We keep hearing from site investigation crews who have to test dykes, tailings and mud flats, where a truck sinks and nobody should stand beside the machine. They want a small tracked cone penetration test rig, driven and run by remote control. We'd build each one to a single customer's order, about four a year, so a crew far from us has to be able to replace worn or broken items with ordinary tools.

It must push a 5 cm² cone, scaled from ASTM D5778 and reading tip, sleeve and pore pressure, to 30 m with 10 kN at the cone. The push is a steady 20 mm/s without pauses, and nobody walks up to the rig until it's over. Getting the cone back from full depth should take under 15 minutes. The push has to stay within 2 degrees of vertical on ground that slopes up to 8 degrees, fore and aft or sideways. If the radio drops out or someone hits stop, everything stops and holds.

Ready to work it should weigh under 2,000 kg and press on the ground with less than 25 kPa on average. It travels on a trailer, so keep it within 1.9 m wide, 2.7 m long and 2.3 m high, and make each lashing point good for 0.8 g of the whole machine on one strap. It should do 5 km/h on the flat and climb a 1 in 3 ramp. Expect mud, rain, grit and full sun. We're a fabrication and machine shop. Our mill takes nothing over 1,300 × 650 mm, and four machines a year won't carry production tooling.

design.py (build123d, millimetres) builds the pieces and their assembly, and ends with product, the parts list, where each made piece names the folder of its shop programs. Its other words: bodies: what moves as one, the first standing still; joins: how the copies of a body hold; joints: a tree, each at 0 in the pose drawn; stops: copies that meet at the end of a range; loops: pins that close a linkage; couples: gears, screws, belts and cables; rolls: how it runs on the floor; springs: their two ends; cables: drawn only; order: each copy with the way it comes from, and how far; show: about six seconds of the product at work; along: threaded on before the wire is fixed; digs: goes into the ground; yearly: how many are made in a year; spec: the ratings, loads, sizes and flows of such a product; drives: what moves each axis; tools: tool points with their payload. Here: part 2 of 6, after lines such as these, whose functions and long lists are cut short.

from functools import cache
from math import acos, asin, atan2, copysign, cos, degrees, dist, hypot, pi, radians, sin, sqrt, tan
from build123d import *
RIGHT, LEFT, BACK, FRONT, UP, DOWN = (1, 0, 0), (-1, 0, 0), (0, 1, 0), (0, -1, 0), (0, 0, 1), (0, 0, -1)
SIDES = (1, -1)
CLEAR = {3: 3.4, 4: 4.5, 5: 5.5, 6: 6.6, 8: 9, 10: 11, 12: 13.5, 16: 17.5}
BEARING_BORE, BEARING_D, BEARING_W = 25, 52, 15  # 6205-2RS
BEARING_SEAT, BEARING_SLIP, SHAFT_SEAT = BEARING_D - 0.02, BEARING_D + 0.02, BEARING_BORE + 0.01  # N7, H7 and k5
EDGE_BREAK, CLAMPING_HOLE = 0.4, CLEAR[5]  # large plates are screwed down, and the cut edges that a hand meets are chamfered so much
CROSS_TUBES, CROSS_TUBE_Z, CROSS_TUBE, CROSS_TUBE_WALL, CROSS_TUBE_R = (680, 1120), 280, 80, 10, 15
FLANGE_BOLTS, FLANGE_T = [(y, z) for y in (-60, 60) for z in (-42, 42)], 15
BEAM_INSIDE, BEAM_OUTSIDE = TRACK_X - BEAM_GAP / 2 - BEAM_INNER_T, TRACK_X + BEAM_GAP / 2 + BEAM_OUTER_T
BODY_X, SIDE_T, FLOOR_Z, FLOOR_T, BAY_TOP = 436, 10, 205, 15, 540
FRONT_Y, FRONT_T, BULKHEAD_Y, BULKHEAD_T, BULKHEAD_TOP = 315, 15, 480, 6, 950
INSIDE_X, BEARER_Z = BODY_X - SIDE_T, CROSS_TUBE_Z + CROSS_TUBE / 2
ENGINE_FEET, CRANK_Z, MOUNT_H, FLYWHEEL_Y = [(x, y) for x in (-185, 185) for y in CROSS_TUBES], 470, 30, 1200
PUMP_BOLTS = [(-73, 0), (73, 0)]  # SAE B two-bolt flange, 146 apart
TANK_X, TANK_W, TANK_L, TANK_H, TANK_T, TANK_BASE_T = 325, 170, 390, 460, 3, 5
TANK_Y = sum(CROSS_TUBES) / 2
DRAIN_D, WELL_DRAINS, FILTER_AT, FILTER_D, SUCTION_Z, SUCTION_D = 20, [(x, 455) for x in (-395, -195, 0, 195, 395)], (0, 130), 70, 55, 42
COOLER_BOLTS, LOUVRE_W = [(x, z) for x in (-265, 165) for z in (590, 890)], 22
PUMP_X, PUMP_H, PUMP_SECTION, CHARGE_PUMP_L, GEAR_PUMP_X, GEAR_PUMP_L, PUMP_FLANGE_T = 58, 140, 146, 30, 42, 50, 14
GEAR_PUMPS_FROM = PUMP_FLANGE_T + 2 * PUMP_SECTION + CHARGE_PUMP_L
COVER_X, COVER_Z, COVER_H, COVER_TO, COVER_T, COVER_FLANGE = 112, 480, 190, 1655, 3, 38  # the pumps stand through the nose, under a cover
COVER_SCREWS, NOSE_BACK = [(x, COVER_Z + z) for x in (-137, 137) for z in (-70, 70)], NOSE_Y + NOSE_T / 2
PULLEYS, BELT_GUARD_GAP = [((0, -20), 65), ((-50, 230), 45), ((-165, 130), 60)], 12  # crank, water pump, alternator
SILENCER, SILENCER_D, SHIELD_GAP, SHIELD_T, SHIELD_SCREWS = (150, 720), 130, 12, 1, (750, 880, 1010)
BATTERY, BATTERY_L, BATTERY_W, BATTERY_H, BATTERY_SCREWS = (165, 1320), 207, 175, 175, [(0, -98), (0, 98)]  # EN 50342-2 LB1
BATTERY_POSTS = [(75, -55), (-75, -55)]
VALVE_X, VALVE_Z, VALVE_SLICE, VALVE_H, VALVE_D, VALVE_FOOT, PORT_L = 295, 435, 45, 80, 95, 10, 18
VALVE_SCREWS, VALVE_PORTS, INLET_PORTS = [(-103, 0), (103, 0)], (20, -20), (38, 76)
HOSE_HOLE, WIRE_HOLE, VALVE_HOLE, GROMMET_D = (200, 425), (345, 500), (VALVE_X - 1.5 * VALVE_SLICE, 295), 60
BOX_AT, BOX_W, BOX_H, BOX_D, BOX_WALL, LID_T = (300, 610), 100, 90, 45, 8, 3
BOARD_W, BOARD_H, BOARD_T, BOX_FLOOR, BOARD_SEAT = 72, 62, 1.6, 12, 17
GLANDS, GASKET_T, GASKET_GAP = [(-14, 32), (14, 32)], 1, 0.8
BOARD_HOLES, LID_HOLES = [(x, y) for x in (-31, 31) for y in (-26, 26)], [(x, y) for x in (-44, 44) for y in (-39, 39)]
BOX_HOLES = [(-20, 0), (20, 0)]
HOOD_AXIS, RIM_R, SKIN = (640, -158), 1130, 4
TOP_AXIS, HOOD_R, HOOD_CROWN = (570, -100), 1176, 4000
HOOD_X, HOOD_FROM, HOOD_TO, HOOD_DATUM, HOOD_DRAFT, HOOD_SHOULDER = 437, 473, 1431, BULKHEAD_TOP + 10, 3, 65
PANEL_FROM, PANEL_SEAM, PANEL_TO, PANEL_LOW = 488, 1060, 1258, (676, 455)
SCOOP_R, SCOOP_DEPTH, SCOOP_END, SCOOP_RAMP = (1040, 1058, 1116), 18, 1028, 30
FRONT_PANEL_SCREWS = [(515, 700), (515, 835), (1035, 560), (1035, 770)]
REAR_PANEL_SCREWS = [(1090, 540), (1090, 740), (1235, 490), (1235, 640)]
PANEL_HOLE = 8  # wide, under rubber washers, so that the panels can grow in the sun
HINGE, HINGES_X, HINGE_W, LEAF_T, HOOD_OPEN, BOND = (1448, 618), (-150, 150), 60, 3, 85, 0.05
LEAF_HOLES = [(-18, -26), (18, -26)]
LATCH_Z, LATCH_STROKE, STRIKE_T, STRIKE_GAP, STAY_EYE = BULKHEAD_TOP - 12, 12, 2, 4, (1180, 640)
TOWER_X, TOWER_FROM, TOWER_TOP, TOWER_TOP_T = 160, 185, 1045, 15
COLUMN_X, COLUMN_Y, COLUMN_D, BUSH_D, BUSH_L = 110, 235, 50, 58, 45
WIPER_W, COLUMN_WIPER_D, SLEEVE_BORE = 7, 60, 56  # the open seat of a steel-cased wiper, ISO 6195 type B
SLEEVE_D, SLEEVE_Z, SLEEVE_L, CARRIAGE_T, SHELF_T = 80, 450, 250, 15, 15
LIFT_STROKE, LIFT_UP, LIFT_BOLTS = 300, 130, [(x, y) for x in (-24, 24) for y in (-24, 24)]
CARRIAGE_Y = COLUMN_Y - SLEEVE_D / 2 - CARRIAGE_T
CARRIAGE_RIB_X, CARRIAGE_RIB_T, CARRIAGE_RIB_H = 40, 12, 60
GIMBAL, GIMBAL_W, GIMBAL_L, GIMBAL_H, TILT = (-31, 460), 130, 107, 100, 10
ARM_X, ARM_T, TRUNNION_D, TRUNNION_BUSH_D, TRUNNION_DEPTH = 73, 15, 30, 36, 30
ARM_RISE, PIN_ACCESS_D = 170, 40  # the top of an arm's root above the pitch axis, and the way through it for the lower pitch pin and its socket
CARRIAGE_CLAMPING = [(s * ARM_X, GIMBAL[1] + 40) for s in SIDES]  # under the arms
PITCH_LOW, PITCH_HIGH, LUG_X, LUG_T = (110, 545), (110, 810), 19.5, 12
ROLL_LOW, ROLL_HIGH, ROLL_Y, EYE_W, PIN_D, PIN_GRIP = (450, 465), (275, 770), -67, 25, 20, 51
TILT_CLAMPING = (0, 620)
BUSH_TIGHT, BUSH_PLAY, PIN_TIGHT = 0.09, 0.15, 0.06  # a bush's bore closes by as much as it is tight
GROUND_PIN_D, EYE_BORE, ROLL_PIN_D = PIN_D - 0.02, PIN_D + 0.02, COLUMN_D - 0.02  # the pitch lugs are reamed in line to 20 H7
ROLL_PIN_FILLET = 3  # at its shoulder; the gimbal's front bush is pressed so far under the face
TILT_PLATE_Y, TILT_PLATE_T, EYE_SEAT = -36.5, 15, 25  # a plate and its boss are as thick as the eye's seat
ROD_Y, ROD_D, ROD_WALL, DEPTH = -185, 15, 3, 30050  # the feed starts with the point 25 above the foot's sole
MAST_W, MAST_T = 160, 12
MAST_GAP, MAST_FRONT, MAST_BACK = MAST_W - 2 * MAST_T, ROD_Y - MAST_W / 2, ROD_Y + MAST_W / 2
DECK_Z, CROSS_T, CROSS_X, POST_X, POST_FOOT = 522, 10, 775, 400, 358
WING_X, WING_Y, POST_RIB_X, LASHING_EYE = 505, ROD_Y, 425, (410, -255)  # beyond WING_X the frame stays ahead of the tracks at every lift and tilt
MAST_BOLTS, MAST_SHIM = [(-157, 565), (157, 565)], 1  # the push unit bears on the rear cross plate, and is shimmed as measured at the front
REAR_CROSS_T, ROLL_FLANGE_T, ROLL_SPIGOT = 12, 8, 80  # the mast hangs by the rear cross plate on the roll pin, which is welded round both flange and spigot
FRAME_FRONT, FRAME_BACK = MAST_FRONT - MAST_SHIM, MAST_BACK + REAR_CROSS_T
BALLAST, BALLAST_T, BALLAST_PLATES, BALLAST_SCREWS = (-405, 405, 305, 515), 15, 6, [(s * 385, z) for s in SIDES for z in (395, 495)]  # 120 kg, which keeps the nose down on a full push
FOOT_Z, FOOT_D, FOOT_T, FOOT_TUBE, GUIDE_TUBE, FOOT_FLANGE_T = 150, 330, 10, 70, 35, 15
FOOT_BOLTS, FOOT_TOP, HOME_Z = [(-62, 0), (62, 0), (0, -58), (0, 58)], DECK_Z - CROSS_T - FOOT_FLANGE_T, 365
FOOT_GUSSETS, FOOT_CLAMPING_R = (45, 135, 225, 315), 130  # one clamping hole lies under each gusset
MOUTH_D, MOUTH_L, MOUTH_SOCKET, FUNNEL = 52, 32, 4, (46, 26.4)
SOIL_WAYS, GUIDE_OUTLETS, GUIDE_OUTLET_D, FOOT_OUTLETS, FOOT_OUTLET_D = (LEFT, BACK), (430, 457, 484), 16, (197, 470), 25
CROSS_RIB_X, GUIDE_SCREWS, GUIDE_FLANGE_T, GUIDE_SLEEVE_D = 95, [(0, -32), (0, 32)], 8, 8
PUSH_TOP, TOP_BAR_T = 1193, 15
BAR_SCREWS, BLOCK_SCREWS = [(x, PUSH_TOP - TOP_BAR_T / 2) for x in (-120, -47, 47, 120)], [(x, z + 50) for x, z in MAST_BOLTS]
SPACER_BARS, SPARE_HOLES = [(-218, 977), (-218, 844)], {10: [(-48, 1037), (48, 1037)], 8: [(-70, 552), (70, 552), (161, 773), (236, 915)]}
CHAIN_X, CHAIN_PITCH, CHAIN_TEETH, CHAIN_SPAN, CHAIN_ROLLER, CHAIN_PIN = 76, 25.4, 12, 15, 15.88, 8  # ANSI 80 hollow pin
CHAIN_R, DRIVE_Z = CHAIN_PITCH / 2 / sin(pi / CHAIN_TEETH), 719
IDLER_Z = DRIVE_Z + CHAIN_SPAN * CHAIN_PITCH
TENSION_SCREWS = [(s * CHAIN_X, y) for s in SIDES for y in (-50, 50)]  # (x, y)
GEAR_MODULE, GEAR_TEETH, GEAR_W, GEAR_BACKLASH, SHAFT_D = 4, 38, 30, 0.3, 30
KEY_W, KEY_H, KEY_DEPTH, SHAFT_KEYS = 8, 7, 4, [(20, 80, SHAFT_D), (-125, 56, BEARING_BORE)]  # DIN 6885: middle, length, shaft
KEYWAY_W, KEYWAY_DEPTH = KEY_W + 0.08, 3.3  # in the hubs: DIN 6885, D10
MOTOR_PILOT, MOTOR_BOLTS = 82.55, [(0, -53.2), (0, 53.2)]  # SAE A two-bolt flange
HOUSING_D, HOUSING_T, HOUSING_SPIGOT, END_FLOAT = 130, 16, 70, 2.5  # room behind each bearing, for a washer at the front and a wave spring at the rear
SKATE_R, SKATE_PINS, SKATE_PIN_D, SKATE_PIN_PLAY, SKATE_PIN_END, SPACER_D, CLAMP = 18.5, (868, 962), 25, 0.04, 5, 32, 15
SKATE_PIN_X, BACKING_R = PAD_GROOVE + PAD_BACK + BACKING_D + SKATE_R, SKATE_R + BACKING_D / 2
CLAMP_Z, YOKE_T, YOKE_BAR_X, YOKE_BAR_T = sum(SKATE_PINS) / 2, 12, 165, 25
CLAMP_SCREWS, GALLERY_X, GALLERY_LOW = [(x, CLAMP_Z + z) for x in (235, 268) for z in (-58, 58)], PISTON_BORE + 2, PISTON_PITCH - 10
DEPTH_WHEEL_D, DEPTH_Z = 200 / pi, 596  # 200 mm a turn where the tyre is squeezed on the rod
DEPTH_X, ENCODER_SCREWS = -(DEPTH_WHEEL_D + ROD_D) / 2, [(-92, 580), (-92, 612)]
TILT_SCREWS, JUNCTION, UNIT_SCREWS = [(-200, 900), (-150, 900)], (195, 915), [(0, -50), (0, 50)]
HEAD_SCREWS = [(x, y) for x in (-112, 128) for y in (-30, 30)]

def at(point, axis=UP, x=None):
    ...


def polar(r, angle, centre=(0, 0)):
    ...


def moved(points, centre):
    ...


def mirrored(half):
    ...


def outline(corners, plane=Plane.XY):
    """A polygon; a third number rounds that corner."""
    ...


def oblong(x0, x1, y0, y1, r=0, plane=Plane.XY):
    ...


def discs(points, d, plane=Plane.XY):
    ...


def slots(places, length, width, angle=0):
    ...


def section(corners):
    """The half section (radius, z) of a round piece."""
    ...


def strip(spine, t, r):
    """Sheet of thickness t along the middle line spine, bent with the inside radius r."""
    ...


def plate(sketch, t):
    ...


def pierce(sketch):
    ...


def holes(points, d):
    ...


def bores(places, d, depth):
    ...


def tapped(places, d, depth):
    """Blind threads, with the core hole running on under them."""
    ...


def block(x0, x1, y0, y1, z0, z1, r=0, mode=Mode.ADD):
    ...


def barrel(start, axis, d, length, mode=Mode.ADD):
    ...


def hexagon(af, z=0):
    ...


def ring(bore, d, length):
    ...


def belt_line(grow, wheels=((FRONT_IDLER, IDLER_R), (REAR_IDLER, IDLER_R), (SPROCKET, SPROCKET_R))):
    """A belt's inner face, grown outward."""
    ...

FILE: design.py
COVER_SPINE = [(COVER_X + COVER_FLANGE, NOSE_BACK + COVER_T / 2), (COVER_X + COVER_T / 2, NOSE_BACK + COVER_T / 2), (COVER_X + COVER_T / 2, COVER_TO - COVER_T / 2), (0, COVER_TO - COVER_T / 2)]


def make_pump_cover():
    """One of its two halves, which meet at the back; z = 0 is half way up."""
    rows = [30 * k for k in range(-2, 3)]
    with BuildPart() as part:
        plate(strip(COVER_SPINE, COVER_T, 4), COVER_H)
        extrude(Plane.XZ.offset(-COVER_TO) * slots([(COVER_X / 2 - 3, z) for z in rows], 50, LOUVRE_W), COVER_T, mode=Mode.SUBTRACT)
        extrude(Plane.YZ * slots([((NOSE_BACK + COVER_TO) / 2, z) for z in rows], 120, LOUVRE_W), COVER_X + COVER_T, mode=Mode.SUBTRACT)
        bores([at((x, NOSE_BACK + COVER_T, z - COVER_Z), BACK) for x, z in COVER_SCREWS if x > 0], CLEAR[6], COVER_T)
    return part.part


def make_cover_plate():
    x = COVER_X + COVER_T
    with BuildPart() as part:
        plate(outline([(-x, NOSE_BACK), (x, NOSE_BACK), (x, COVER_TO, 7), (-x, COVER_TO, 7)]), COVER_T)
    return part.part


def make_cross_tube():
    out, within = CROSS_TUBE / 2, CROSS_TUBE / 2 - CROSS_TUBE_WALL
    with BuildPart() as part:
        extrude(oblong(-out, out, -out, out, CROSS_TUBE_R, Plane.YZ), BEAM_INSIDE - FLANGE_T, both=True)
        extrude(oblong(-within, within, -within, within, CROSS_TUBE_R - CROSS_TUBE_WALL, Plane.YZ), BEAM_INSIDE, both=True, mode=Mode.SUBTRACT)
        bores([at((x, 0, out)) for x, _ in ENGINE_FEET[::2]], 10, out)
        bores([at((s * TANK_X + x, 0, out)) for s in SIDES for x, _ in TANK_SCREWS[::2]], 8, out)
    return part.part


def make_tube_flange():
    with BuildPart() as part:
        plate(oblong(-82, 82, -66, 66, 15), FLANGE_T)
        holes(FLANGE_BOLTS, CLEAR[12])
    return part.part


def make_tower_rib():
    with BuildPart() as part:
        plate(outline([(FRONT_Y + FRONT_T, FLOOR_Z), (BULKHEAD_Y, FLOOR_Z), (BULKHEAD_Y, 560), (FRONT_Y + FRONT_T + 20, 980), (FRONT_Y + FRONT_T, 980)]), 10)
        holes([((FRONT_Y + FRONT_T + BULKHEAD_Y) / 2, z) for z in (330, 480)], GROMMET_D)
    return part.part


def make_tower_top():
    with BuildPart() as part:
        plate(oblong(-TOWER_X, TOWER_X, TOWER_FROM, FRONT_Y + FRONT_T), TOWER_TOP_T)
        holes([(s * COLUMN_X, COLUMN_Y) for s in SIDES], COLUMN_D + 0.3)
        holes(moved(LIFT_BOLTS, (0, COLUMN_Y)), CLEAR[8])
        holes([(60, 290)], 16)
    return part.part


def make_tower_cheek():
    top = TOWER_TOP + TOWER_TOP_T - 6
    with BuildPart() as part:
        plate(outline([(TOWER_FROM, top), (TOWER_FROM, 905, 5), (290, 985, 20), (FRONT_Y + FRONT_T, 985), (FRONT_Y + FRONT_T, top)]), 8)
    return part.part


TANK_SPINE = [(-TANK_W / 2, (TANK_T - TANK_L) / 2), ((TANK_W - TANK_T) / 2, (TANK_T - TANK_L) / 2), ((TANK_W - TANK_T) / 2, TANK_L / 2 - TANK_T)]
TANK_SCREWS, FILLER, DIP_TUBES = [(x, y - TANK_Y) for x in (-50, 50) for y in CROSS_TUBES], (0, -120), [(0, 60), (0, 130)]
CLAMP_DRAIN, DIP_TUBE_D = (55, -30), 20  # where the clamp's drain enters the oil tank


def make_tank_wall():
    with BuildPart() as part:
        extrude(strip(TANK_SPINE, TANK_T, 4), TANK_H)
    return part.part


def make_suction_wall():
    """The oil tank's rear wall: the pumps draw from under the oil's level."""
    with BuildPart() as part:
        add(make_tank_wall())
        barrel((0, -TANK_L / 2, SUCTION_Z), BACK, SUCTION_D + 0.4, TANK_T, Mode.SUBTRACT)
    return part.part


def make_tank_base():
    with BuildPart() as part:
        plate(oblong(-TANK_W / 2 - 6, TANK_W / 2 + 6, TANK_SCREWS[0][1] - 18, TANK_SCREWS[1][1] + 18, 10), TANK_BASE_T)
        holes(TANK_SCREWS, CLEAR[8])
        holes([(0, 0)], DRAIN_D)
    return part.part


def tank_top(ports, d):
    with BuildPart() as part:
        plate(oblong(-TANK_W / 2 - 4, TANK_W / 2 + 4, -TANK_L / 2 - 4, TANK_L / 2 + 4, 8), TANK_BASE_T)
        holes([FILLER], 50)
        holes(ports, d + 0.4)
    return part.part


def make_tank_top():
    return tank_top(DIP_TUBES, DIP_TUBE_D)


def make_filter_top():
    with BuildPart() as part:
        add(tank_top([FILTER_AT], FILTER_D))
        holes([CLAMP_DRAIN], DIP_TUBE_D + 0.4)
    return part.part


def make_return_filter():
    with BuildPart() as part:
        revolve(section([(0, -260), (14, -260), (14, -170), (FILTER_D / 2, -160), (FILTER_D / 2, 0), (50, 0), (50, 52), (46, 56), (46, 64), (0, 64)]))
        extrude(hexagon(27, 64), 10)
        barrel((0, 0, 32), FRONT, 28, 62)
    return part.part


def make_suction_port():
    r = SUCTION_D / 2
    with BuildPart() as part:
        revolve(section([(16, -TANK_T), (r, -TANK_T), (r, 0), (r + 6, 0), (r + 6, 5), (r - 2, 7), (r - 2, 45), (16, 45)]))
    return part.part


def make_drain_plug():
    with BuildPart() as part:
        revolve(section([(DRAIN_D / 2, 0), (18, 0), (18, 14), (0, 14), (0, 2), (DRAIN_D / 2, 2)]))
        extrude(hexagon(24, 14), 9)
    return part.part


def make_filler():
    with BuildPart() as part:
        revolve(section([(22, 0), (36, 0), (36, 4), (27, 4), (27, 25), (38, 25), (38, 50), (32, 56), (0, 56), (0, 25), (22, 25)]))
    return part.part


def make_tank_port(reach):
    with BuildPart() as part:
        extrude(hexagon(27), 10)
        revolve(section([(5, -reach), (7, -reach), (7, -8), (10, -8), (10, 0), (8, 0), (8, 28), (5, 28)]))
        barrel((0, 0, 0), UP, 10, 10, Mode.SUBTRACT)
    return part.part


SHIELD_R = SILENCER_D / 2 + SHIELD_GAP + SHIELD_T / 2
SHIELD_Z, SHIELD_SPINE = SILENCER[1] + SILENCER_D / 2 + SHIELD_GAP, [(-SHIELD_R, SHIELD_R), (SHIELD_R - 30, SHIELD_R), (SHIELD_R, SHIELD_R - 30), (SHIELD_R, -60)]


def make_heat_shield():
    """It stands between the silencer and both the hood and the oil tank; z runs forward from the middle screw."""
    with BuildPart() as part:
        plate(strip(SHIELD_SPINE, SHIELD_T, 2), 380)
        bores([at((0, SHIELD_R + SHIELD_T, SHIELD_SCREWS[1] - y), BACK) for y in SHIELD_SCREWS], CLEAR[6], 2 * SHIELD_T)
    return part.part


def make_engine():
    """Four-cylinder diesel; z = 0 is the crankshaft, y = 0 the face of the flywheel housing."""
    foot = BEARER_Z + MOUNT_H - CRANK_Z
    with BuildPart() as part:
        block(-115, 115, -550, -70, -110, 190, 20)  # crankcase
        block(-100, 100, -460, -135, -235, -110, 30)  # sump
        block(-95, 95, -540, -90, 190, 280, 15)  # head
        block(-65, 65, -525, -105, 280, 335, 30)  # rocker cover
        barrel((0, 0, 0), FRONT, 280, 70)
        for (x, z), r in PULLEYS:
            barrel((x, -550, z), FRONT, 2 * r, 25)
        barrel((PULLEYS[2][0][0], -550, PULLEYS[2][0][1]), BACK, 120, 150)  # alternator
        front, guard = Plane.XZ.offset(550), belt_line(BELT_GUARD_GAP + 2, PULLEYS)
        extrude(front * Face(guard, [belt_line(BELT_GUARD_GAP, PULLEYS)]), 30, dir=FRONT)  # belt guard
        extrude(front.offset(30) * (Face(guard) - slots([(-20 - 12 * k, 25 * k) for k in range(8)], 90, 10)), 2, dir=FRONT)
        barrel((160, -60, 40), FRONT, 95, 210)  # starter
        barrel((SILENCER[0], -500, SILENCER[1] - CRANK_Z), BACK, SILENCER_D, 360)
        for y in SHIELD_SCREWS:  # bosses for the heat shield
            barrel((SILENCER[0], y - FLYWHEEL_Y, SHIELD_Z - CRANK_Z), DOWN, 18, 2 * SHIELD_GAP)
            bores([at((SILENCER[0], y - FLYWHEEL_Y, SHIELD_Z - CRANK_Z))], 6, SHIELD_GAP)
        barrel((-140, -380, 290), BACK, 140, 270)  # air cleaner
        barrel((115, -380, 40), RIGHT, 80, 90)  # oil filter
        for x, y in ENGINE_FEET:
            block(min(x * 0.5, x * 1.15), max(x * 0.5, x * 1.15), y - FLYWHEEL_Y - 30, y - FLYWHEEL_Y + 30, foot, foot + 12, 5)
            bores([at((x, y - FLYWHEEL_Y, foot + 12))], CLEAR[10], 12)
        barrel((0, 0, 0), FRONT, 101.7, 12, Mode.SUBTRACT)
        bores([at((x, 0, z), BACK) for x, z in PUMP_BOLTS], 12, 25)
    return part.part


def make_engine_mount():
    with BuildPart() as part:
        barrel((0, 0, 0), UP, 50, MOUNT_H)
        barrel((0, 0, 0), DOWN, 10, 10)
        bores([at((0, 0, MOUNT_H))], 10, 15)
    return part.part


def make_pump():
    """Two piston pumps with their coils on top, the charge pump with the brake valve, and two gear pumps; z runs rearward and y down."""
    charge, y = GEAR_PUMPS_FROM - CHARGE_PUMP_L, PUMP_H / 2
    with BuildPart() as part:
        barrel((0, 0, 0), DOWN, 101.6, 9)
        extrude(outline(mirrored([(0, -64), (30, -60, 40), (90, -14, 12), (90, 14, 12), (30, 60, 40), (0, 64)])), PUMP_FLANGE_T)
        block(-PUMP_X, PUMP_X, -y, y, PUMP_FLANGE_T, charge, 15)
        for z in (PUMP_FLANGE_T + PUMP_SECTION * k for k in (0.5, 1.5)):
            block(-25, 25, -y - 25, -y, z - 35, z + 35, 4)  # servo valve
            barrel((-PUMP_X, -y - 8, z), RIGHT, 32, 2 * PUMP_X)  # its two coils
        block(-50, 50, -y + 10, y - 10, charge, GEAR_PUMPS_FROM, 15)
        block(-GEAR_PUMP_X, GEAR_PUMP_X, -50, 50, GEAR_PUMPS_FROM, GEAR_PUMPS_FROM + 2 * GEAR_PUMP_L, 15)
        holes(PUMP_BOLTS, CLEAR[12])
    return part.part


def make_cooler():
    (x0, z0), (x1, z1) = COOLER_BOLTS[0], COOLER_BOLTS[-1]
    with BuildPart() as part:
        block(x0 - 15, x1 + 15, z0 - 25, z1 + 35, -60, 0, 8)
        barrel(((x0 + x1) / 2, (z0 + z1) / 2, -60), DOWN, 340, 50)  # fan ring
        barrel(((x0 + x1) / 2, (z0 + z1) / 2, -110), UP, 325, 45, Mode.SUBTRACT)
        barrel(((x0 + x1) / 2, (z0 + z1) / 2, -60), DOWN, 120, 48)  # fan motor
        bores([at((*p, 0)) for p in COOLER_BOLTS], 8, 15)
    return part.part


def make_battery():
    with BuildPart() as part:
        block(-BATTERY_L / 2, BATTERY_L / 2, -BATTERY_W / 2, BATTERY_W / 2, 0, BATTERY_H, 6)
        for post in BATTERY_POSTS:
            barrel((*post, BATTERY_H), UP, 18, 16)
    return part.part


def make_battery_fuse():
    with BuildPart() as part:
        block(-14, 14, -40, 14, 0, 14, 4)
        holes([(0, 0)], 18)
    return part.part


def make_battery_tray():
    x, y = BATTERY_L / 2 + 0.15, BATTERY_W / 2 + 0.15
    with BuildPart() as part:
        plate(outline(mirrored([(88, -110, 10), (115, -83, 10), (115, 83, 10), (88, 110, 10)])), 5)
        pierce(oblong(-x, x, -y, y, 6))
        holes(BATTERY_SCREWS, 10)
    return part.part


def make_battery_bar():
    with BuildPart() as part:
        plate(oblong(-15, 15, -110, 110, 8), 5)
        holes(BATTERY_SCREWS, CLEAR[8])
    return part.part


def make_valve_bank():
    """An inlet slice at -x and three sections; z runs forward from the front plate, and the coils stand clear above and below."""
    x, y = 2 * VALVE_SLICE, VALVE_H / 2
    with BuildPart() as part:
        block(-x - 25, x + 25, -y, y, 0, VALVE_FOOT, 4)
        block(-x, x, -y, y, VALVE_FOOT, VALVE_D, 4)
        for z in INLET_PORTS:
            barrel((-1.5 * VALVE_SLICE, -y - PORT_L, z), BACK, 20, VALVE_H + 2 * PORT_L)
        for k in (-0.5, 0.5, 1.5):
            barrel((k * VALVE_SLICE, -y - 55, 55), BACK, 38, VALVE_H + 110)  # coils
            for port in VALVE_PORTS:
                barrel((k * VALVE_SLICE, port, VALVE_D), UP, 18, PORT_L)
        holes(VALVE_SCREWS, CLEAR[8])
    return part.part


def make_unit(width, depth):
    """A sealed electronics case with two lugs and a keyed plug."""
    with BuildPart() as part:
        block(-width / 2, width / 2, -40, 40, 0, depth, 8)
        block(-12, 12, -59, 59, 0, 4, 5)
        block(-18, 18, -12, 12, depth, depth + 12, 4)
        holes(UNIT_SCREWS, CLEAR[6])
    return part.part


def make_panel_part(d, head, height, behind):
    """A button, switch, lamp or meter with its collar on z = 0."""
    with BuildPart() as part:
        revolve(section([(0, -behind), (d / 2, -behind), (d / 2, 0), (d / 2 + 4, 0), (d / 2 + 4, 4), (d / 2 - 2, 5), (d / 2 - 2, height * 0.6), (head / 2, height * 0.6 + 1), (head / 2 - 2, height), (0, height)]))
    return part.part


def make_panel_nut(d):
    return ring(d, d + 8, 6)


def make_antenna():
    with BuildPart() as part:
        revolve(section([(0, -15), (8, -15), (8, 0), (24, 0), (24, 22), (16, 34), (0, 34)]))
    return part.part


def box_room(z=BOX_FLOOR):
    x, y = BOX_W / 2 - BOX_WALL, BOX_H / 2 - BOX_WALL
    corner = [(x, y - 6, 5.5), (x - 6, y, 5.5)]
    return outline(mirrored([(u, -v, r) for u, v, r in corner[::-1]] + corner), Plane.XY.offset(z))


def make_converter_box():
    with BuildPart() as part:
        block(-BOX_W / 2, BOX_W / 2, -BOX_H / 2, BOX_H / 2, 0, BOX_D, 6)
        extrude(box_room(), BOX_D, mode=Mode.SUBTRACT)
        tapped([at((*p, BOX_FLOOR)) for p in BOARD_HOLES], 3, 6.5)
        tapped([at((*p, 0), DOWN) for p in BOX_HOLES], 5, 7)
        tapped([at((*p, BOX_D)) for p in LID_HOLES], 4, 9)
        bores([at((u, -BOX_H / 2, w), FRONT) for u, w in GLANDS], 12, BOX_WALL)
    return part.part


def make_converter_lid():
    with BuildPart() as part:
        plate(oblong(-BOX_W / 2, BOX_W / 2, -BOX_H / 2, BOX_H / 2, 6), LID_T)
        holes(LID_HOLES, CLEAR[4])
    return part.part


def make_converter_gasket():
    with BuildPart() as part:
        plate(oblong(-BOX_W / 2, BOX_W / 2, -BOX_H / 2, BOX_H / 2, 6), GASKET_T)
        pierce(box_room(0))
        holes(LID_HOLES, 4.2)
    return part.part


def make_converter_board():
    with BuildPart() as part:
        block(-BOARD_W / 2, BOARD_W / 2, -BOARD_H / 2, BOARD_H / 2, 0, BOARD_T)
        holes(BOARD_HOLES, 3.2)
    return part.part



HOOD_SHAFT = Axis((0, *TOP_AXIS), RIGHT)


def hood_plan(inset, z):
    grow = (HOOD_DATUM - z) * tan(radians(HOOD_DRAFT)) - inset
    return outline(mirrored([(HOOD_X + grow, HOOD_FROM - grow, 120 + grow), (HOOD_X + grow, HOOD_TO + grow, 245 + grow)]), Plane.XY.offset(z))


def hood_drum(r):
    with BuildPart() as part:
        barrel((-600, *HOOD_AXIS), RIGHT, 2 * r, 1200)
    return part.part

@cache
def hood_body(inset):
    top, crown = TOP_AXIS[1] + HOOD_R - inset, HOOD_CROWN - inset
    edge = top - crown + sqrt(crown ** 2 - 500 ** 2)
    with BuildPart() as part:
        with BuildSketch(Plane.XZ.offset(-TOP_AXIS[0])):
            with BuildLine():
                ThreePointArc((-500, edge), (0, top), (500, edge))
                Polyline((500, edge), (500, TOP_AXIS[1]), (-500, TOP_AXIS[1]), (-500, edge))
            make_face()
        revolve(part.pending_faces[0].rotate(HOOD_SHAFT, 20), HOOD_SHAFT, -85)
        extrude(hood_plan(inset / cos(radians(HOOD_DRAFT)), 520), 640, taper=HOOD_DRAFT, mode=Mode.INTERSECT)
        fillet(part.faces().sort_by(lambda f: f.center().Z)[-1].edges(), HOOD_SHOULDER - inset)
    return part.part


def make_hood():
    with BuildPart() as part:
        add(hood_body(0))
        add(hood_drum(RIM_R), mode=Mode.SUBTRACT)
        add(hood_body(SKIN), mode=Mode.SUBTRACT)
    return part.part


def hood_wall(s, z, depth):
    """The point (y, z) so deep in what is bonded inside the hood's front (s = -1) or rear wall."""
    lean = radians(HOOD_DRAFT)
    return (HOOD_TO if s > 0 else HOOD_FROM) + s * ((HOOD_DATUM - z) * tan(lean) - (SKIN + BOND + depth) / cos(lean)), z


STRIKE_Y, STRIKE_Z = BULKHEAD_Y + BULKHEAD_T + STRIKE_GAP + STRIKE_T / 2, BULKHEAD_TOP + STRIKE_T / 2
STRIKE_SPINE = [hood_wall(-1, 990, STRIKE_T / 2), hood_wall(-1, STRIKE_Z, STRIKE_T / 2), (STRIKE_Y, STRIKE_Z), (STRIKE_Y, LATCH_Z - 10)]
LEAF_BACK = NOSE_BACK - HINGE[0]


def make_hood_strike():
    """It rests on the bulkhead, and hangs behind it over the latch's pin."""
    with BuildPart() as part:
        plate(strip(STRIKE_SPINE, STRIKE_T, 2), 80)
        barrel((STRIKE_Y - 3, LATCH_Z, 0), RIGHT, 7, 6, Mode.SUBTRACT)
    return part.part


def make_hinge_leaf():
    with BuildPart() as part:
        plate(oblong(LEAF_BACK, LEAF_BACK + LEAF_T, -38, -6.2), HINGE_W)
        for z in (-HINGE_W / 2, 10):
            barrel((0, 0, z), UP, 12, HINGE_W / 2 - 10)
            block(LEAF_BACK, -2, -7, 0, z, z + HINGE_W / 2 - 10)
        barrel((0, 0, -10), UP, 6, 20)
        bores([at((LEAF_BACK, y, z), LEFT) for z, y in LEAF_HOLES], CLEAR[6], LEAF_T)
    return part.part


def make_hinge_flap():
    wall = lambda z, depth: (hood_wall(1, HINGE[1] + z, depth)[0] - HINGE[0], z)
    with BuildPart() as part:
        plate(outline([wall(8, 0), wall(38, 0), wall(38, LEAF_T), wall(8, LEAF_T)]), HINGE_W)
        plate(outline([wall(8, 0), wall(8, LEAF_T), (-5, 0), (0, 0)]), 19.8)
        plate(discs([(0, 0)], 12), 19.8)
        plate(Rot(0, 0, HOOD_OPEN) * oblong(LEAF_BACK + LEAF_T, 1, -12, 0), 19.8)  # the heel that stops on the leaf
        holes([(0, 0)], 6.1)
    return part.part


def make_hood_latch():
    with BuildPart() as part:
        revolve(section([(3.05, -BULKHEAD_T), (6, -BULKHEAD_T), (6, 0), (9, 0), (9, 34), (3.05, 34), (3.05, 16 + LATCH_STROKE), (6, 16 + LATCH_STROKE), (6, 4), (3.05, 4)]))
    return part.part


def make_latch_pin():
    with BuildPart() as part:
        revolve(section([(0, -17), (2, -17), (3, -16), (3, 4), (5.9, 4), (5.9, 16), (3, 16), (3, 34.2), (8, 34.2), (8, 44), (12.5, 47), (12.5, 52), (0, 54)]))
    return part.part


def make_stay_end(foot, stud=0):
    with BuildPart() as part:
        barrel((0, 0, 0), UP, foot, 3)
        barrel((-2, 0, 10), RIGHT, 18, 4)
        barrel((-2, 0, 10), RIGHT, 9, 4, Mode.SUBTRACT)
        if stud:
            barrel((0, 0, 0), DOWN, stud, 9)
    return part.part


def panel_skin(s, end=None):
    """The side's whole sheet with its scoop, which a ramp may close at y = end; z runs outward from the chassis side, times s."""
    low, deep, high = SCOOP_R
    sheet = strip([(560, SKIN / 2), (low, SKIN / 2), (deep, SKIN / 2 - SCOOP_DEPTH), (high, SKIN / 2), (1250, SKIN / 2)], SKIN, 8)
    radial, axis = Plane((*HOOD_AXIS, 0), x_dir=(*polar(1, 35), 0), z_dir=(*polar(s, -55), 0)), Axis((*HOOD_AXIS, 0), UP)
    with BuildPart() as part:
        revolve(radial * sheet, axis, 75)
        if end:
            for y, z, mode in ((end, SKIN, Mode.ADD), (end + SKIN * tan(radians(SCOOP_RAMP / 2)), 0, Mode.SUBTRACT)):
                extrude(outline([(y - (z + 30) / tan(radians(SCOOP_RAMP)), -30), (y, z, 12 + z), (end + 60, z), (end + 60, -30)], Plane((0, 700, 0), x_dir=RIGHT, z_dir=(0, -s, 0))), 290, dir=BACK, mode=mode)
            revolve(radial * (oblong(600, 1245, -40, SKIN / 2) - sheet).faces().sort_by(Axis.Y)[0], axis, 75, mode=Mode.SUBTRACT)
    return part.part


def panel_outline(y0, y1):
    low = [(y, PANEL_LOW[0] + (PANEL_LOW[1] - PANEL_LOW[0]) * (y - PANEL_FROM) / (PANEL_TO - PANEL_FROM)) for y in (y0, y1)]
    with BuildSketch() as sketch:
        Polygon(*low, (y1, 1000), (y0, 1000), align=None)
        with Locations(HOOD_AXIS):
            Circle(RIM_R - 3, mode=Mode.INTERSECT)
        fillet(sketch.vertices(), 5)
    return sketch.sketch


def make_panel(s, y0, y1, screws, end=None):
    with BuildPart() as part:
        add(panel_skin(s, end))
        extrude(panel_outline(y0, y1), 40, both=True, mode=Mode.INTERSECT)
        holes(screws, PANEL_HOLE)
    return part.part


def make_right_front_panel():
    return make_panel(1, PANEL_FROM, PANEL_SEAM - 2, FRONT_PANEL_SCREWS, SCOOP_END)


def make_left_front_panel():
    return make_panel(-1, PANEL_FROM, PANEL_SEAM - 2, FRONT_PANEL_SCREWS, SCOOP_END)


def make_right_rear_panel():
    return make_panel(1, PANEL_SEAM + 2, PANEL_TO, REAR_PANEL_SCREWS)


def make_left_rear_panel():
    return make_panel(-1, PANEL_SEAM + 2, PANEL_TO, REAR_PANEL_SCREWS)


# Lift, pitch and roll

def make_column():
    r, length = COLUMN_D / 2 - 0.025, TOWER_TOP + TOWER_TOP_T - FLOOR_Z
    with BuildPart() as part:
        revolve(section([(0, 0), (r - 1, 0), (r, 2), (r, length - 2), (r - 1, length), (0, length)]))
        tapped([at((0, 0, 0), DOWN)], 16, 30)
    return part.part


def bush_section(bore, d, length):
    r, out = bore / 2, (d + BUSH_TIGHT) / 2
    return section([(r + 0.5, 0), (out - 0.5, 0), (out, 0.5), (out, length - 0.5), (out - 0.5, length), (r + 0.5, length), (r, length - 0.5), (r, 0.5)])


def make_bush():
    with BuildPart() as part:
        revolve(bush_section(COLUMN_D + BUSH_PLAY, BUSH_D, BUSH_L))
    return part.part


def make_trunnion_bush():
    with BuildPart() as part:
        revolve(bush_section(TRUNNION_D + PIN_TIGHT + BUSH_PLAY, TRUNNION_BUSH_D, ARM_T))
    return part.part


def make_sleeve():
    """The seats for its bushes and wipers are bored once the carriage is welded."""
    with BuildPart() as part:
        Cylinder(SLEEVE_D / 2, SLEEVE_L)
        holes([(0, 0)], SLEEVE_BORE)
        for d, depth in ((BUSH_D, WIPER_W + BUSH_L), (COLUMN_WIPER_D, WIPER_W)):
            bores([at((0, 0, s * SLEEVE_L / 2), (0, 0, s)) for s in SIDES], d, depth)
        barrel((0, 0, 0), RIGHT, 6, SLEEVE_D, Mode.SUBTRACT)  # grease
    return part.part


def make_wiper(rod, seat):
    """Its lip is at z = 0."""
    r, out = rod / 2, seat / 2 + 0.1
    with BuildPart() as part:
        revolve(section([(r - 0.2, 0), (r + 1, 0), (r + 2, 2), (out, 0), (out, WIPER_W), (r + 0.5, WIPER_W), (r + 0.5, 2.5)]))
    return part.part


def make_carriage_plate():
    with BuildPart() as part:
        plate(outline(mirrored([(100, 395, 10), (140, SLEEVE_Z, 10), (140, SLEEVE_Z + SLEEVE_L, 10), (50, 840, 10)])), CARRIAGE_T)
        holes(CARRIAGE_CLAMPING, CLAMPING_HOLE)
    return part.part


def make_carriage_rib():
    """It stands on the shelf, beside the lift cylinder, and backs the plate up to the pitch cylinder's lugs."""
    y, foot, top = CARRIAGE_Y + CARRIAGE_T, SLEEVE_Z + SHELF_T, PITCH_HIGH[1] + 20
    with BuildPart() as part:
        plate(outline([(y, foot), (COLUMN_Y, foot), (y + CARRIAGE_RIB_H, 600, 40), (y + CARRIAGE_RIB_H, top - 30, 20), (y + 20, top, 10), (y, top)]), CARRIAGE_RIB_T)
    return part.part


def make_lift_shelf():
    with BuildPart() as part:
        plate(outline(mirrored([(55, -SLEEVE_D / 2), (55, 0, 10), (25, 32, 10)])), SHELF_T)
        holes([(0, 0)], CLEAR[16])
    return part.part


def make_mount_arm():
    """Its root reaches up beside the sleeve, which backs the carriage plate."""
    y, z = GIMBAL
    with BuildPart() as part:
        plate(outline([(y - 40, z - 40, 36), (CARRIAGE_Y, z - 55), (CARRIAGE_Y, z + ARM_RISE), (y - 40, z + 40, 36)]), ARM_T)
        holes([GIMBAL], TRUNNION_BUSH_D)
        holes([(y + 90, z), (y + 150, z)], 32)
        holes([PITCH_LOW], PIN_ACCESS_D)
    return part.part


def make_upper_lug():
    y, z = PITCH_HIGH
    with BuildPart() as part:
        plate(outline([(y - 24, z - 24, 22), (CARRIAGE_Y, z - 24), (CARRIAGE_Y, z + 24), (y - 24, z + 24, 22)]), LUG_T)
        holes([PITCH_HIGH], PIN_D)
    return part.part


def make_lower_lug():
    (y, z), root, foot = PITCH_LOW, TILT_PLATE_Y + TILT_PLATE_T / 2, GIMBAL[1] + GIMBAL_H / 2
    with BuildPart() as part:
        plate(outline([(root, foot), (40, foot, 20), (y + 24, z - 24, 22), (y + 24, z + 24, 22), (50, z + 24, 20), (root, z + 90)]), LUG_T)
        holes([PITCH_LOW], PIN_D)
    return part.part


def make_gimbal():
    """z runs along the roll axis."""
    with BuildPart() as part:
        Box(GIMBAL_W, GIMBAL_H, GIMBAL_L)
        holes([(0, 0)], BUSH_D)
        bores([at((s * GIMBAL_W / 2, 0, 0), (s, 0, 0)) for s in SIDES], TRUNNION_D, TRUNNION_DEPTH)
        bores([at((0, GIMBAL_H / 2, 0), BACK)], 6, 8)  # grease
        barrel((0, 0, 0), BACK, 5, GIMBAL_H, Mode.SUBTRACT)
    return part.part


def make_trunnion():
    r, length = (TRUNNION_D + PIN_TIGHT) / 2, TRUNNION_DEPTH + ARM_X + ARM_T / 2 - GIMBAL_W / 2 + 0.5
    with BuildPart() as part:
        revolve(section([(0, 0), (r - 1, 0), (r, 1), (r, length), (20, length), (20, length + 5), (19, length + 6), (0, length + 6)]))
        tapped([at((0, 0, length + 6))], 10, 16)  # for a puller
    return part.part


def make_tilt_plate():
    (x, z), foot = ROLL_HIGH, GIMBAL[1] + GIMBAL_H / 2
    with BuildPart() as part:
        plate(outline([(-55, foot), (55, foot), (55, foot + 35, 15), (x + 45, z - 10, 26), (x, z + 45, 26), (-55, foot + 140, 30)]), TILT_PLATE_T)
        holes([ROLL_HIGH], PIN_D + 0.2)
        holes([TILT_CLAMPING], CLAMPING_HOLE)
    return part.part


def make_roll_pin():
    r, end = ROLL_PIN_D / 2, ROLL_FLANGE_T + GIMBAL_L + 1
    with BuildPart() as part:
        revolve(section([(0, -REAR_CROSS_T), (ROLL_SPIGOT / 2, -REAR_CROSS_T), (ROLL_SPIGOT / 2, 0), (55, 0), (55, ROLL_FLANGE_T), (r, ROLL_FLANGE_T, ROLL_PIN_FILLET), (r, end - 1), (r - 1, end), (0, end)]))
        tapped([at((0, 0, end))], 16, 30)
    return part.part


def make_roll_retainer():
    with BuildPart() as part:
        plate(discs([(0, 0)], 72), 10)
        holes([(0, 0)], CLEAR[16])
    return part.part


def make_pin_boss():
    return ring(PIN_D + 0.2, 40, EYE_SEAT - REAR_CROSS_T)


def make_tilt_boss():
    return ring(PIN_D + 0.2, 40, EYE_SEAT - TILT_PLATE_T)


def make_pin(grip, head=30, d=PIN_D - 0.04):
    """A headed pin whose M16 nut tightens on the shoulder."""
    r = d / 2
    with BuildPart() as part:
        revolve(section([(0, -grip - 24), (7, -grip - 24), (8, -grip - 23), (8, -grip - 3), (6.5, -grip - 3), (6.5, -grip), (r - 0.5, -grip), (r, 0.5 - grip), (r, 0), (head / 2, 0), (head / 2, 4), (head / 2 - 1, 5), (0, 5)]))
    return part.part


def make_cylinder_pin():
    return make_pin(PIN_GRIP, d=GROUND_PIN_D)


def make_lift_barrel():
    """z = 0 is the flange under the tower's top."""
    with BuildPart() as part:
        block(-32, 32, -32, 32, -22, 0, 5)
        barrel((0, 0, 0), DOWN, 50, LIFT_STROKE + 90)
        block(-18, 18, 20, 52, -90, -30, 3)  # load-holding valves
        barrel((0, 0, -25), DOWN, 40.1, LIFT_STROKE + 30, Mode.SUBTRACT)
        barrel((0, 0, -30), DOWN, 25.1, 500, Mode.SUBTRACT)
        bores([at((*p, 0)) for p in LIFT_BOLTS], 8, 18)
    return part.part


def make_lift_rod():
    piston = TOWER_TOP - 25 - LIFT_UP - 30 - SLEEVE_Z - SHELF_T
    with BuildPart() as part:
        revolve(section([(0, 0), (12.5, 0), (12.5, piston), (20, piston), (20, piston + 30), (0, piston + 30)]))
        bores([at((0, 0, 0), DOWN)], 16, 28)
    return part.part


def eye(z):
    barrel((0, -EYE_W / 2, z), BACK, 40, EYE_W)
    barrel((0, -EYE_W / 2, z), BACK, EYE_BORE, EYE_W, Mode.SUBTRACT)


def make_barrel(bore, stroke):
    """A cylinder's barrel, hanging from its eye at the origin."""
    with BuildPart() as part:
        block(-12, 12, -EYE_W / 2, EYE_W / 2, -30, -12)
        eye(0)
        barrel((0, 0, -30), DOWN, bore + 10, stroke + 48)
        block(bore / 2, bore / 2 + 26, -14, 14, -95, -45, 3)  # load-holding valves
        barrel((0, 0, -40), DOWN, bore + 0.1, stroke + 20, Mode.SUBTRACT)
        barrel((0, 0, -45), DOWN, 20.1, 400, Mode.SUBTRACT)
    return part.part


def make_ram(bore, stroke, length):
    """Its piston, rod and eye, at half stroke."""
    with BuildPart() as part:
        barrel((0, 0, -40 - stroke / 2), DOWN, bore, 20)
        barrel((0, 0, -45 - stroke / 2), DOWN, 20, length - 57 - stroke / 2)
        eye(-length)
    return part.part


PITCH_L, PITCH_STROKE, ROLL_L, ROLL_STROKE = dist(PITCH_LOW, PITCH_HIGH), 56, dist(ROLL_LOW, ROLL_HIGH), 150


# Cross frame and foot

CROSS_END = [(CROSS_X - 35, DECK_Z, 8), (CROSS_X - 8, 590, 3), (CROSS_X, 510, 10), (CROSS_X - 40, 478, 10), (675, 478, 20)]
WING_LOW, CROSS_HOLES = 400, [(255, 478, 30), (330, 462, 56), (492, 464, 50), (562, 476, 34)]


def cross_outline(end, middle):
    """A cross plate: ears for the mast, a prong and a deep gusset at each post, and its ends."""
    x, z = MAST_BOLTS[1]
    prong = [(x + 38, DECK_Z, 5), (POST_X - 16, DECK_Z, 5), (POST_X - 4, 598, 3), (POST_X + 20, DECK_Z, 5)]
    ear = [(x - 38, DECK_Z, 5), (x - 38, z + 30, 5), (x + 22, z + 30, 5), (x + 38, z + 12, 5)]
    return outline(mirrored([*ear, *prong, *end, (POST_X + 45, POST_FOOT, 15), (POST_X - 45, POST_FOOT, 15), *middle]))


def make_front_cross_plate():
    with BuildPart() as part:
        plate(cross_outline(CROSS_END, [(110, 490, 30)]), CROSS_T)
        holes(BALLAST_SCREWS, 10)
        holes(MAST_BOLTS, CLEAR[16])
        for x, z, d in CROSS_HOLES:
            holes([(-x, z), (x, z)], d)
    return part.part


def make_ballast_plate():
    with BuildPart() as part:
        plate(oblong(*BALLAST, 10), BALLAST_T)
        holes(BALLAST_SCREWS, CLEAR[10])
    return part.part


def make_rear_cross_plate():
    with BuildPart() as part:
        plate(cross_outline([(WING_X, DECK_Z), (WING_X, WING_LOW - 10, 10)], [(200, 392, 30)]), REAR_CROSS_T)
        holes(MAST_BOLTS, CLEAR[16])
        holes([(0, GIMBAL[1])], ROLL_SPIGOT + 0.4)
        holes([ROLL_LOW], PIN_D + 0.2)
        x, z, d = CROSS_HOLES[1]
        holes([(-x, z), (x, z)], d)
    return part.part


def make_wing_plate():
    with BuildPart() as part:
        plate(outline([(WING_X, DECK_Z), *CROSS_END, (WING_X, WING_LOW)]), CROSS_T)
        for x, z, d in (CROSS_HOLES[3], (625, 484, 22)):
            holes([(x, z)], d)
    return part.part


def make_end_rib():
    """It closes the frame's box, and carries the wing plate."""
    with BuildPart() as part:
        plate(oblong(FRAME_FRONT, MAST_BACK, WING_LOW, DECK_Z - CROSS_T), CROSS_T)
    return part.part


def make_post_rib():
    y = FRAME_FRONT - CROSS_T
    with BuildPart() as part:
        plate(outline([(y, POST_FOOT + 4), (y - 10, POST_FOOT + 4, 5), (y - 30, DECK_Z - 6, 8), (y, DECK_Z - 6)]), CROSS_T)
    return part.part


def make_lashing_eye():
    """For tying on tools and anchors. On the trailer the rig is lashed by its four chassis eyes, never by the mast."""
    with BuildPart() as part:
        plate(outline([(-22, 0), (22, 0), (22, 72, 21), (-22, 72, 21)]), CROSS_T)
        holes([(0, 50)], 24)
    return part.part


def make_deck():
    wing = WING_Y - CROSS_T / 2 - ROD_Y
    with BuildPart() as part:
        plate(outline(mirrored([(CROSS_X - 40, FRAME_FRONT - ROD_Y), (CROSS_X - 40, wing), (WING_X, wing), (WING_X, MAST_W / 2)])), CROSS_T)
        holes(FOOT_BOLTS, CLEAR[12])
        holes([(0, 0)], 40)
        holes(GUIDE_SCREWS, 6)
        holes([(s * POST_X, 0) for s in SIDES], 50.4)
        holes([(s * 260, 30) for s in SIDES], 50)  # sand and water fall through
    return part.part


def make_cross_rib():
    top = DECK_Z - CROSS_T
    with BuildPart() as part:
        plate(outline([(FRAME_FRONT, top), (MAST_BACK, top), (MAST_BACK, 400), (MAST_BACK - 30, 400), (FRAME_FRONT, 492)]), CROSS_T)
    return part.part


def make_post():
    """A socket, open at both ends, for a ground anchor's stem, whose nut bears on the deck."""
    return ring(40, 50, DECK_Z - POST_FOOT - CROSS_T)


def make_post_foot():
    with BuildPart() as part:
        plate(oblong(-36, 36, FRAME_FRONT - ROD_Y, MAST_W / 2), CROSS_T)
        holes([(0, 0)], 40)
    return part.part


def make_foot_plate():
    with BuildPart() as part:
        plate(discs([(0, 0)], FOOT_D), FOOT_T)
        holes([(0, 0)], MOUTH_D + 0.4)
        holes([polar(FOOT_CLAMPING_R, angle) for angle in FOOT_GUSSETS], CLAMPING_HOLE)
    return part.part


def make_foot_flange():
    with BuildPart() as part:
        plate(oblong(-82, 82, -78, 78, 8), FOOT_FLANGE_T)
        holes(FOOT_BOLTS, 12)
        holes([(0, 0)], GUIDE_TUBE + 0.4)
    return part.part


FOOT_TUBE_Z, GUIDE_TUBE_Z = FOOT_Z + FOOT_T, FOOT_Z + MOUTH_L - MOUTH_SOCKET


def make_foot_tube():
    """What falls from the guide tube's outlets leaves by the lower holes; a hose flushes both tubes through the upper ones."""
    with BuildPart() as part:
        add(ring(FOOT_TUBE - 10, FOOT_TUBE, FOOT_TOP - FOOT_TUBE_Z))
        barrel((0, 0, HOME_Z - FOOT_TUBE_Z), BACK, 12, FOOT_TUBE, Mode.SUBTRACT)
        bores([at((0, 0, z - FOOT_TUBE_Z), -Vector(way)) for z in FOOT_OUTLETS for way in SOIL_WAYS], FOOT_OUTLET_D, FOOT_TUBE)
    return part.part


def make_guide_tube():
    """The soil that the wiper scrapes off leaves by the outlets under it."""
    with BuildPart() as part:
        add(ring(GUIDE_TUBE - 8, GUIDE_TUBE, DECK_Z - CROSS_T - 2 - GUIDE_TUBE_Z))
        barrel((0, 0, HOME_Z - GUIDE_TUBE_Z), BACK, 14, GUIDE_TUBE, Mode.SUBTRACT)
        bores([at((0, 0, z - GUIDE_TUBE_Z), -Vector(way)) for z in GUIDE_OUTLETS for way in SOIL_WAYS], GUIDE_OUTLET_D, GUIDE_TUBE)
    return part.part


def make_guide_mouth():
    """A funnel that leads the cone home; its throat is narrower than the guide tube's bore, so no edge faces the rising cone."""
    (wide, throat), r, socket, seat = (d / 2 for d in FUNNEL), MOUTH_D / 2, GUIDE_TUBE / 2 + 0.2, MOUTH_L - MOUTH_SOCKET
    with BuildPart() as part:
        revolve(section([(wide, 0), (r, 0), (r, MOUTH_L - 4), (r - 4, MOUTH_L), (socket, MOUTH_L), (socket, seat), (throat, seat), (throat, seat - 4)]))
    return part.part


def make_foot_gusset():
    low = FOOT_TUBE_Z
    with BuildPart() as part:
        plate(outline([(FOOT_TUBE / 2, FOOT_TOP), (100, FOOT_TOP), (100, 310, 220), (FOOT_D / 2 - 8, low + 12, 5), (FOOT_D / 2 - 8, low), (105, low), (FOOT_TUBE / 2, 280)]), 8)
        holes([(68, 445), (68, 355)], 28)
        holes([(88, 262), (122, 200)], 20)
    return part.part


WIPER_SEAT = 25  # the open seat of a steel-cased wiper


def make_rod_guide():
    """The wiper in its lower end scrapes the rod before it reaches the depth wheel and the pads."""
    r, t, seat = ROD_D / 2 + 0.25, GUIDE_FLANGE_T, WIPER_SEAT / 2
    with BuildPart() as part:
        revolve(section([(seat + 0.5, -CROSS_T), (18.5, -CROSS_T), (19.5, 1 - CROSS_T), (19.5, 0), (42, 0), (42, t), (22, t), (16, t + 6), (16, 30), (r + 2, 30), (r, 27),
                         (r, WIPER_W - CROSS_T), (seat, WIPER_W - CROSS_T), (seat, 0.5 - CROSS_T)]))
        holes(GUIDE_SCREWS, GUIDE_SLEEVE_D + 0.1)
    return part.part


def make_home_switch():
    with BuildPart() as part:
        barrel((0, 0, 0), UP, 12, 55)
        extrude(hexagon(17, FOOT_TUBE / 2 - 14), 4)
    return part.part


# Push unit

SHAFTS = [(s * CHAIN_X, DRIVE_Z) for s in SIDES]
SHAFT_BOLTS = [p for centre in SHAFTS for p in moved(MOTOR_BOLTS, centre)]


def push_plate():
    plate(outline(mirrored([(180, DECK_Z), (180, 660, 20), (285, 795, 20), (285, 1020, 20), (147, PUSH_TOP)])), MAST_T)
    for s in SIDES:
        pierce(outline([(s * 112, 1200, 8), (s * 156, 1012, 14), (s * 262, 1012, 12)]))
    holes(SHAFTS, HOUSING_SPIGOT + 0.2)
    holes(SHAFT_BOLTS, 12)
    pierce(slots([(s * CHAIN_X, IDLER_Z + 4) for s in SIDES], 16, PIN_D + 0.5, 90))
    pierce(slots([(SKATE_PIN_X + CLAMP / 2 - 1, z) for z in SKATE_PINS], CLAMP + 2, SKATE_PIN_D + 0.6))
    pierce(oblong(105, 160, CLAMP_Z - 17, CLAMP_Z + 17, 8))
    holes([(-SKATE_PIN_X, z) for z in SKATE_PINS], SKATE_PIN_D + 0.35)
    holes(MAST_BOLTS, CLEAR[16])
    holes(CLAMP_SCREWS + SPACER_BARS, CLEAR[12])
    holes(BAR_SCREWS + BLOCK_SCREWS, CLEAR[8])
    holes([(s * 33, 875 + 25 * k) for s in SIDES for k in range(6)], 12.5)  # for oiling the chains
    pierce(slots([(0, 558)], 40, 12))


def make_front_push_plate():
    with BuildPart() as part:
        push_plate()
        for d, points in SPARE_HOLES.items():
            holes(points, d)
    return part.part


def make_rear_push_plate():
    with BuildPart() as part:
        push_plate()
        holes(ENCODER_SCREWS, CLEAR[6])
        holes(TILT_SCREWS + moved(UNIT_SCREWS, JUNCTION), 6)
        holes([(DEPTH_X, DEPTH_Z)], 16)  # encoder lead
    return part.part


def make_top_bar():
    with BuildPart() as part:
        block(-140, 140, -MAST_GAP / 2, MAST_GAP / 2, -TOP_BAR_T, 0)
        holes([(0, 0)], 20)
        holes(HEAD_SCREWS, 10)
        holes(TENSION_SCREWS, CLEAR[8])
        tapped([at((x, s * MAST_GAP / 2, -TOP_BAR_T / 2), (0, s, 0)) for x, _ in BAR_SCREWS for s in SIDES], 8, 16)
    return part.part


def make_corner_block():
    z = MAST_BOLTS[0][1] - DECK_Z
    with BuildPart() as part:
        block(-20, 20, -MAST_GAP / 2, MAST_GAP / 2, 0, 110)
        tapped([at((0, s * MAST_GAP / 2, z), (0, s, 0)) for s in SIDES], 16, 26)
        tapped([at((0, s * MAST_GAP / 2, BLOCK_SCREWS[0][1] - DECK_Z), (0, s, 0)) for s in SIDES], 8, 16)
    return part.part


def make_spacer_bar():
    with BuildPart() as part:
        Cylinder(14, MAST_GAP)
        tapped([at((0, 0, s * MAST_GAP / 2), (0, 0, s)) for s in SIDES], 12, 22)
    return part.part


def make_bearing_housing():
    """z = 0 lies on the plate's outer face."""
    r, floor = BEARING_SLIP / 2, BEARING_W - MAST_T + END_FLOAT
    with BuildPart() as part:
        revolve(section([(r + 0.5, -MAST_T), (HOUSING_SPIGOT / 2 - 0.5, -MAST_T), (HOUSING_SPIGOT / 2, 0.5 - MAST_T), (HOUSING_SPIGOT / 2, 0), (HOUSING_D / 2, 0), (HOUSING_D / 2, HOUSING_T - 1), (HOUSING_D / 2 - 1, HOUSING_T),
                         (MOTOR_PILOT / 2 + 0.03, HOUSING_T), (MOTOR_PILOT / 2 + 0.03, HOUSING_T - 7), (22.5, HOUSING_T - 7), (22.5, floor), (r, floor), (r, 0.5 - MAST_T)]))
        holes(MOTOR_BOLTS, CLEAR[12])
    return part.part


def make_wave_spring():
    """As free: 0.3 higher than its room."""
    low, high = 0.1, END_FLOAT - 0.1
    with BuildPart() as part:
        with BuildSketch(Plane.XZ):
            with BuildLine():
                for lift in (-0.25, 0.25):
                    ThreePointArc((-25.5, low + lift), (0, high + lift), (25.5, low + lift))
                for x in (-25.5, 25.5):
                    Line((x, low - 0.25), (x, low + 0.25))
            make_face()
        extrude(amount=30, both=True)
        add(Pos(0, 0, -1) * ring(42, 50.8, END_FLOAT + 2), mode=Mode.INTERSECT)
    return part.part


def make_drive_shaft():
    """z runs rearward from the rod's plane; the keyways face +x."""
    r, z = SHAFT_SEAT / 2, MAST_GAP / 2
    with BuildPart() as part:
        revolve(section([(0, -156), (r - 1, -156), (r, -155), (r, -z), (16, -z), (16, 2 - z), (19, 2 - z), (19, -30), (SHAFT_D / 2 - 0.01, -30), (SHAFT_D / 2 - 0.01, z), (r, z), (r, z + BEARING_W - 1), (r - 1, z + BEARING_W), (0, z + BEARING_W)]))
        for middle, length, d in SHAFT_KEYS:
            extrude(Plane((d / 2 - KEY_DEPTH, 0, middle), x_dir=UP, z_dir=RIGHT) * slots([(0, 0)], length - KEY_W, KEY_W), 10, mode=Mode.SUBTRACT)
    return part.part


def keyed_bore(d):
    holes([(0, 0)], d)
    pierce(oblong(0, d / 2 + KEYWAY_DEPTH, -KEYWAY_W / 2, KEYWAY_W / 2))


def make_gear():
    pitch = GEAR_MODULE * GEAR_TEETH / 2
    base, tip, root = pitch * cos(radians(20)), pitch + GEAR_MODULE, pitch - 1.25 * GEAR_MODULE
    involute = lambda r: tan(acos(min(base / r, 1))) - acos(min(base / r, 1))
    half = lambda r: degrees((pi * GEAR_MODULE - GEAR_BACKLASH * 2) / 4 / pitch + involute(pitch) - involute(r))
    radii = [root + 1.5 + (tip - root - 1.5) * k / 4 for k in range(5)]
    with BuildPart() as part:
        with BuildSketch():
            with BuildLine():
                for a in [360 * k / GEAR_TEETH for k in range(GEAR_TEETH)]:
                    for s in SIDES:
                        flank = Spline(*[polar(r, a + s * half(r)) for r in radii])
                        TangentArc(flank @ 0, polar(root, a + s * 180 / GEAR_TEETH), tangent=-(flank % 0))
                    Line(polar(tip, a - half(tip)), polar(tip, a + half(tip)))
            make_face()
        extrude(amount=GEAR_W)
        barrel((0, 0, GEAR_W), UP, 42, MAST_GAP / 2 - 30 - GEAR_W - 0.2)
        keyed_bore(SHAFT_D)
    return part.part
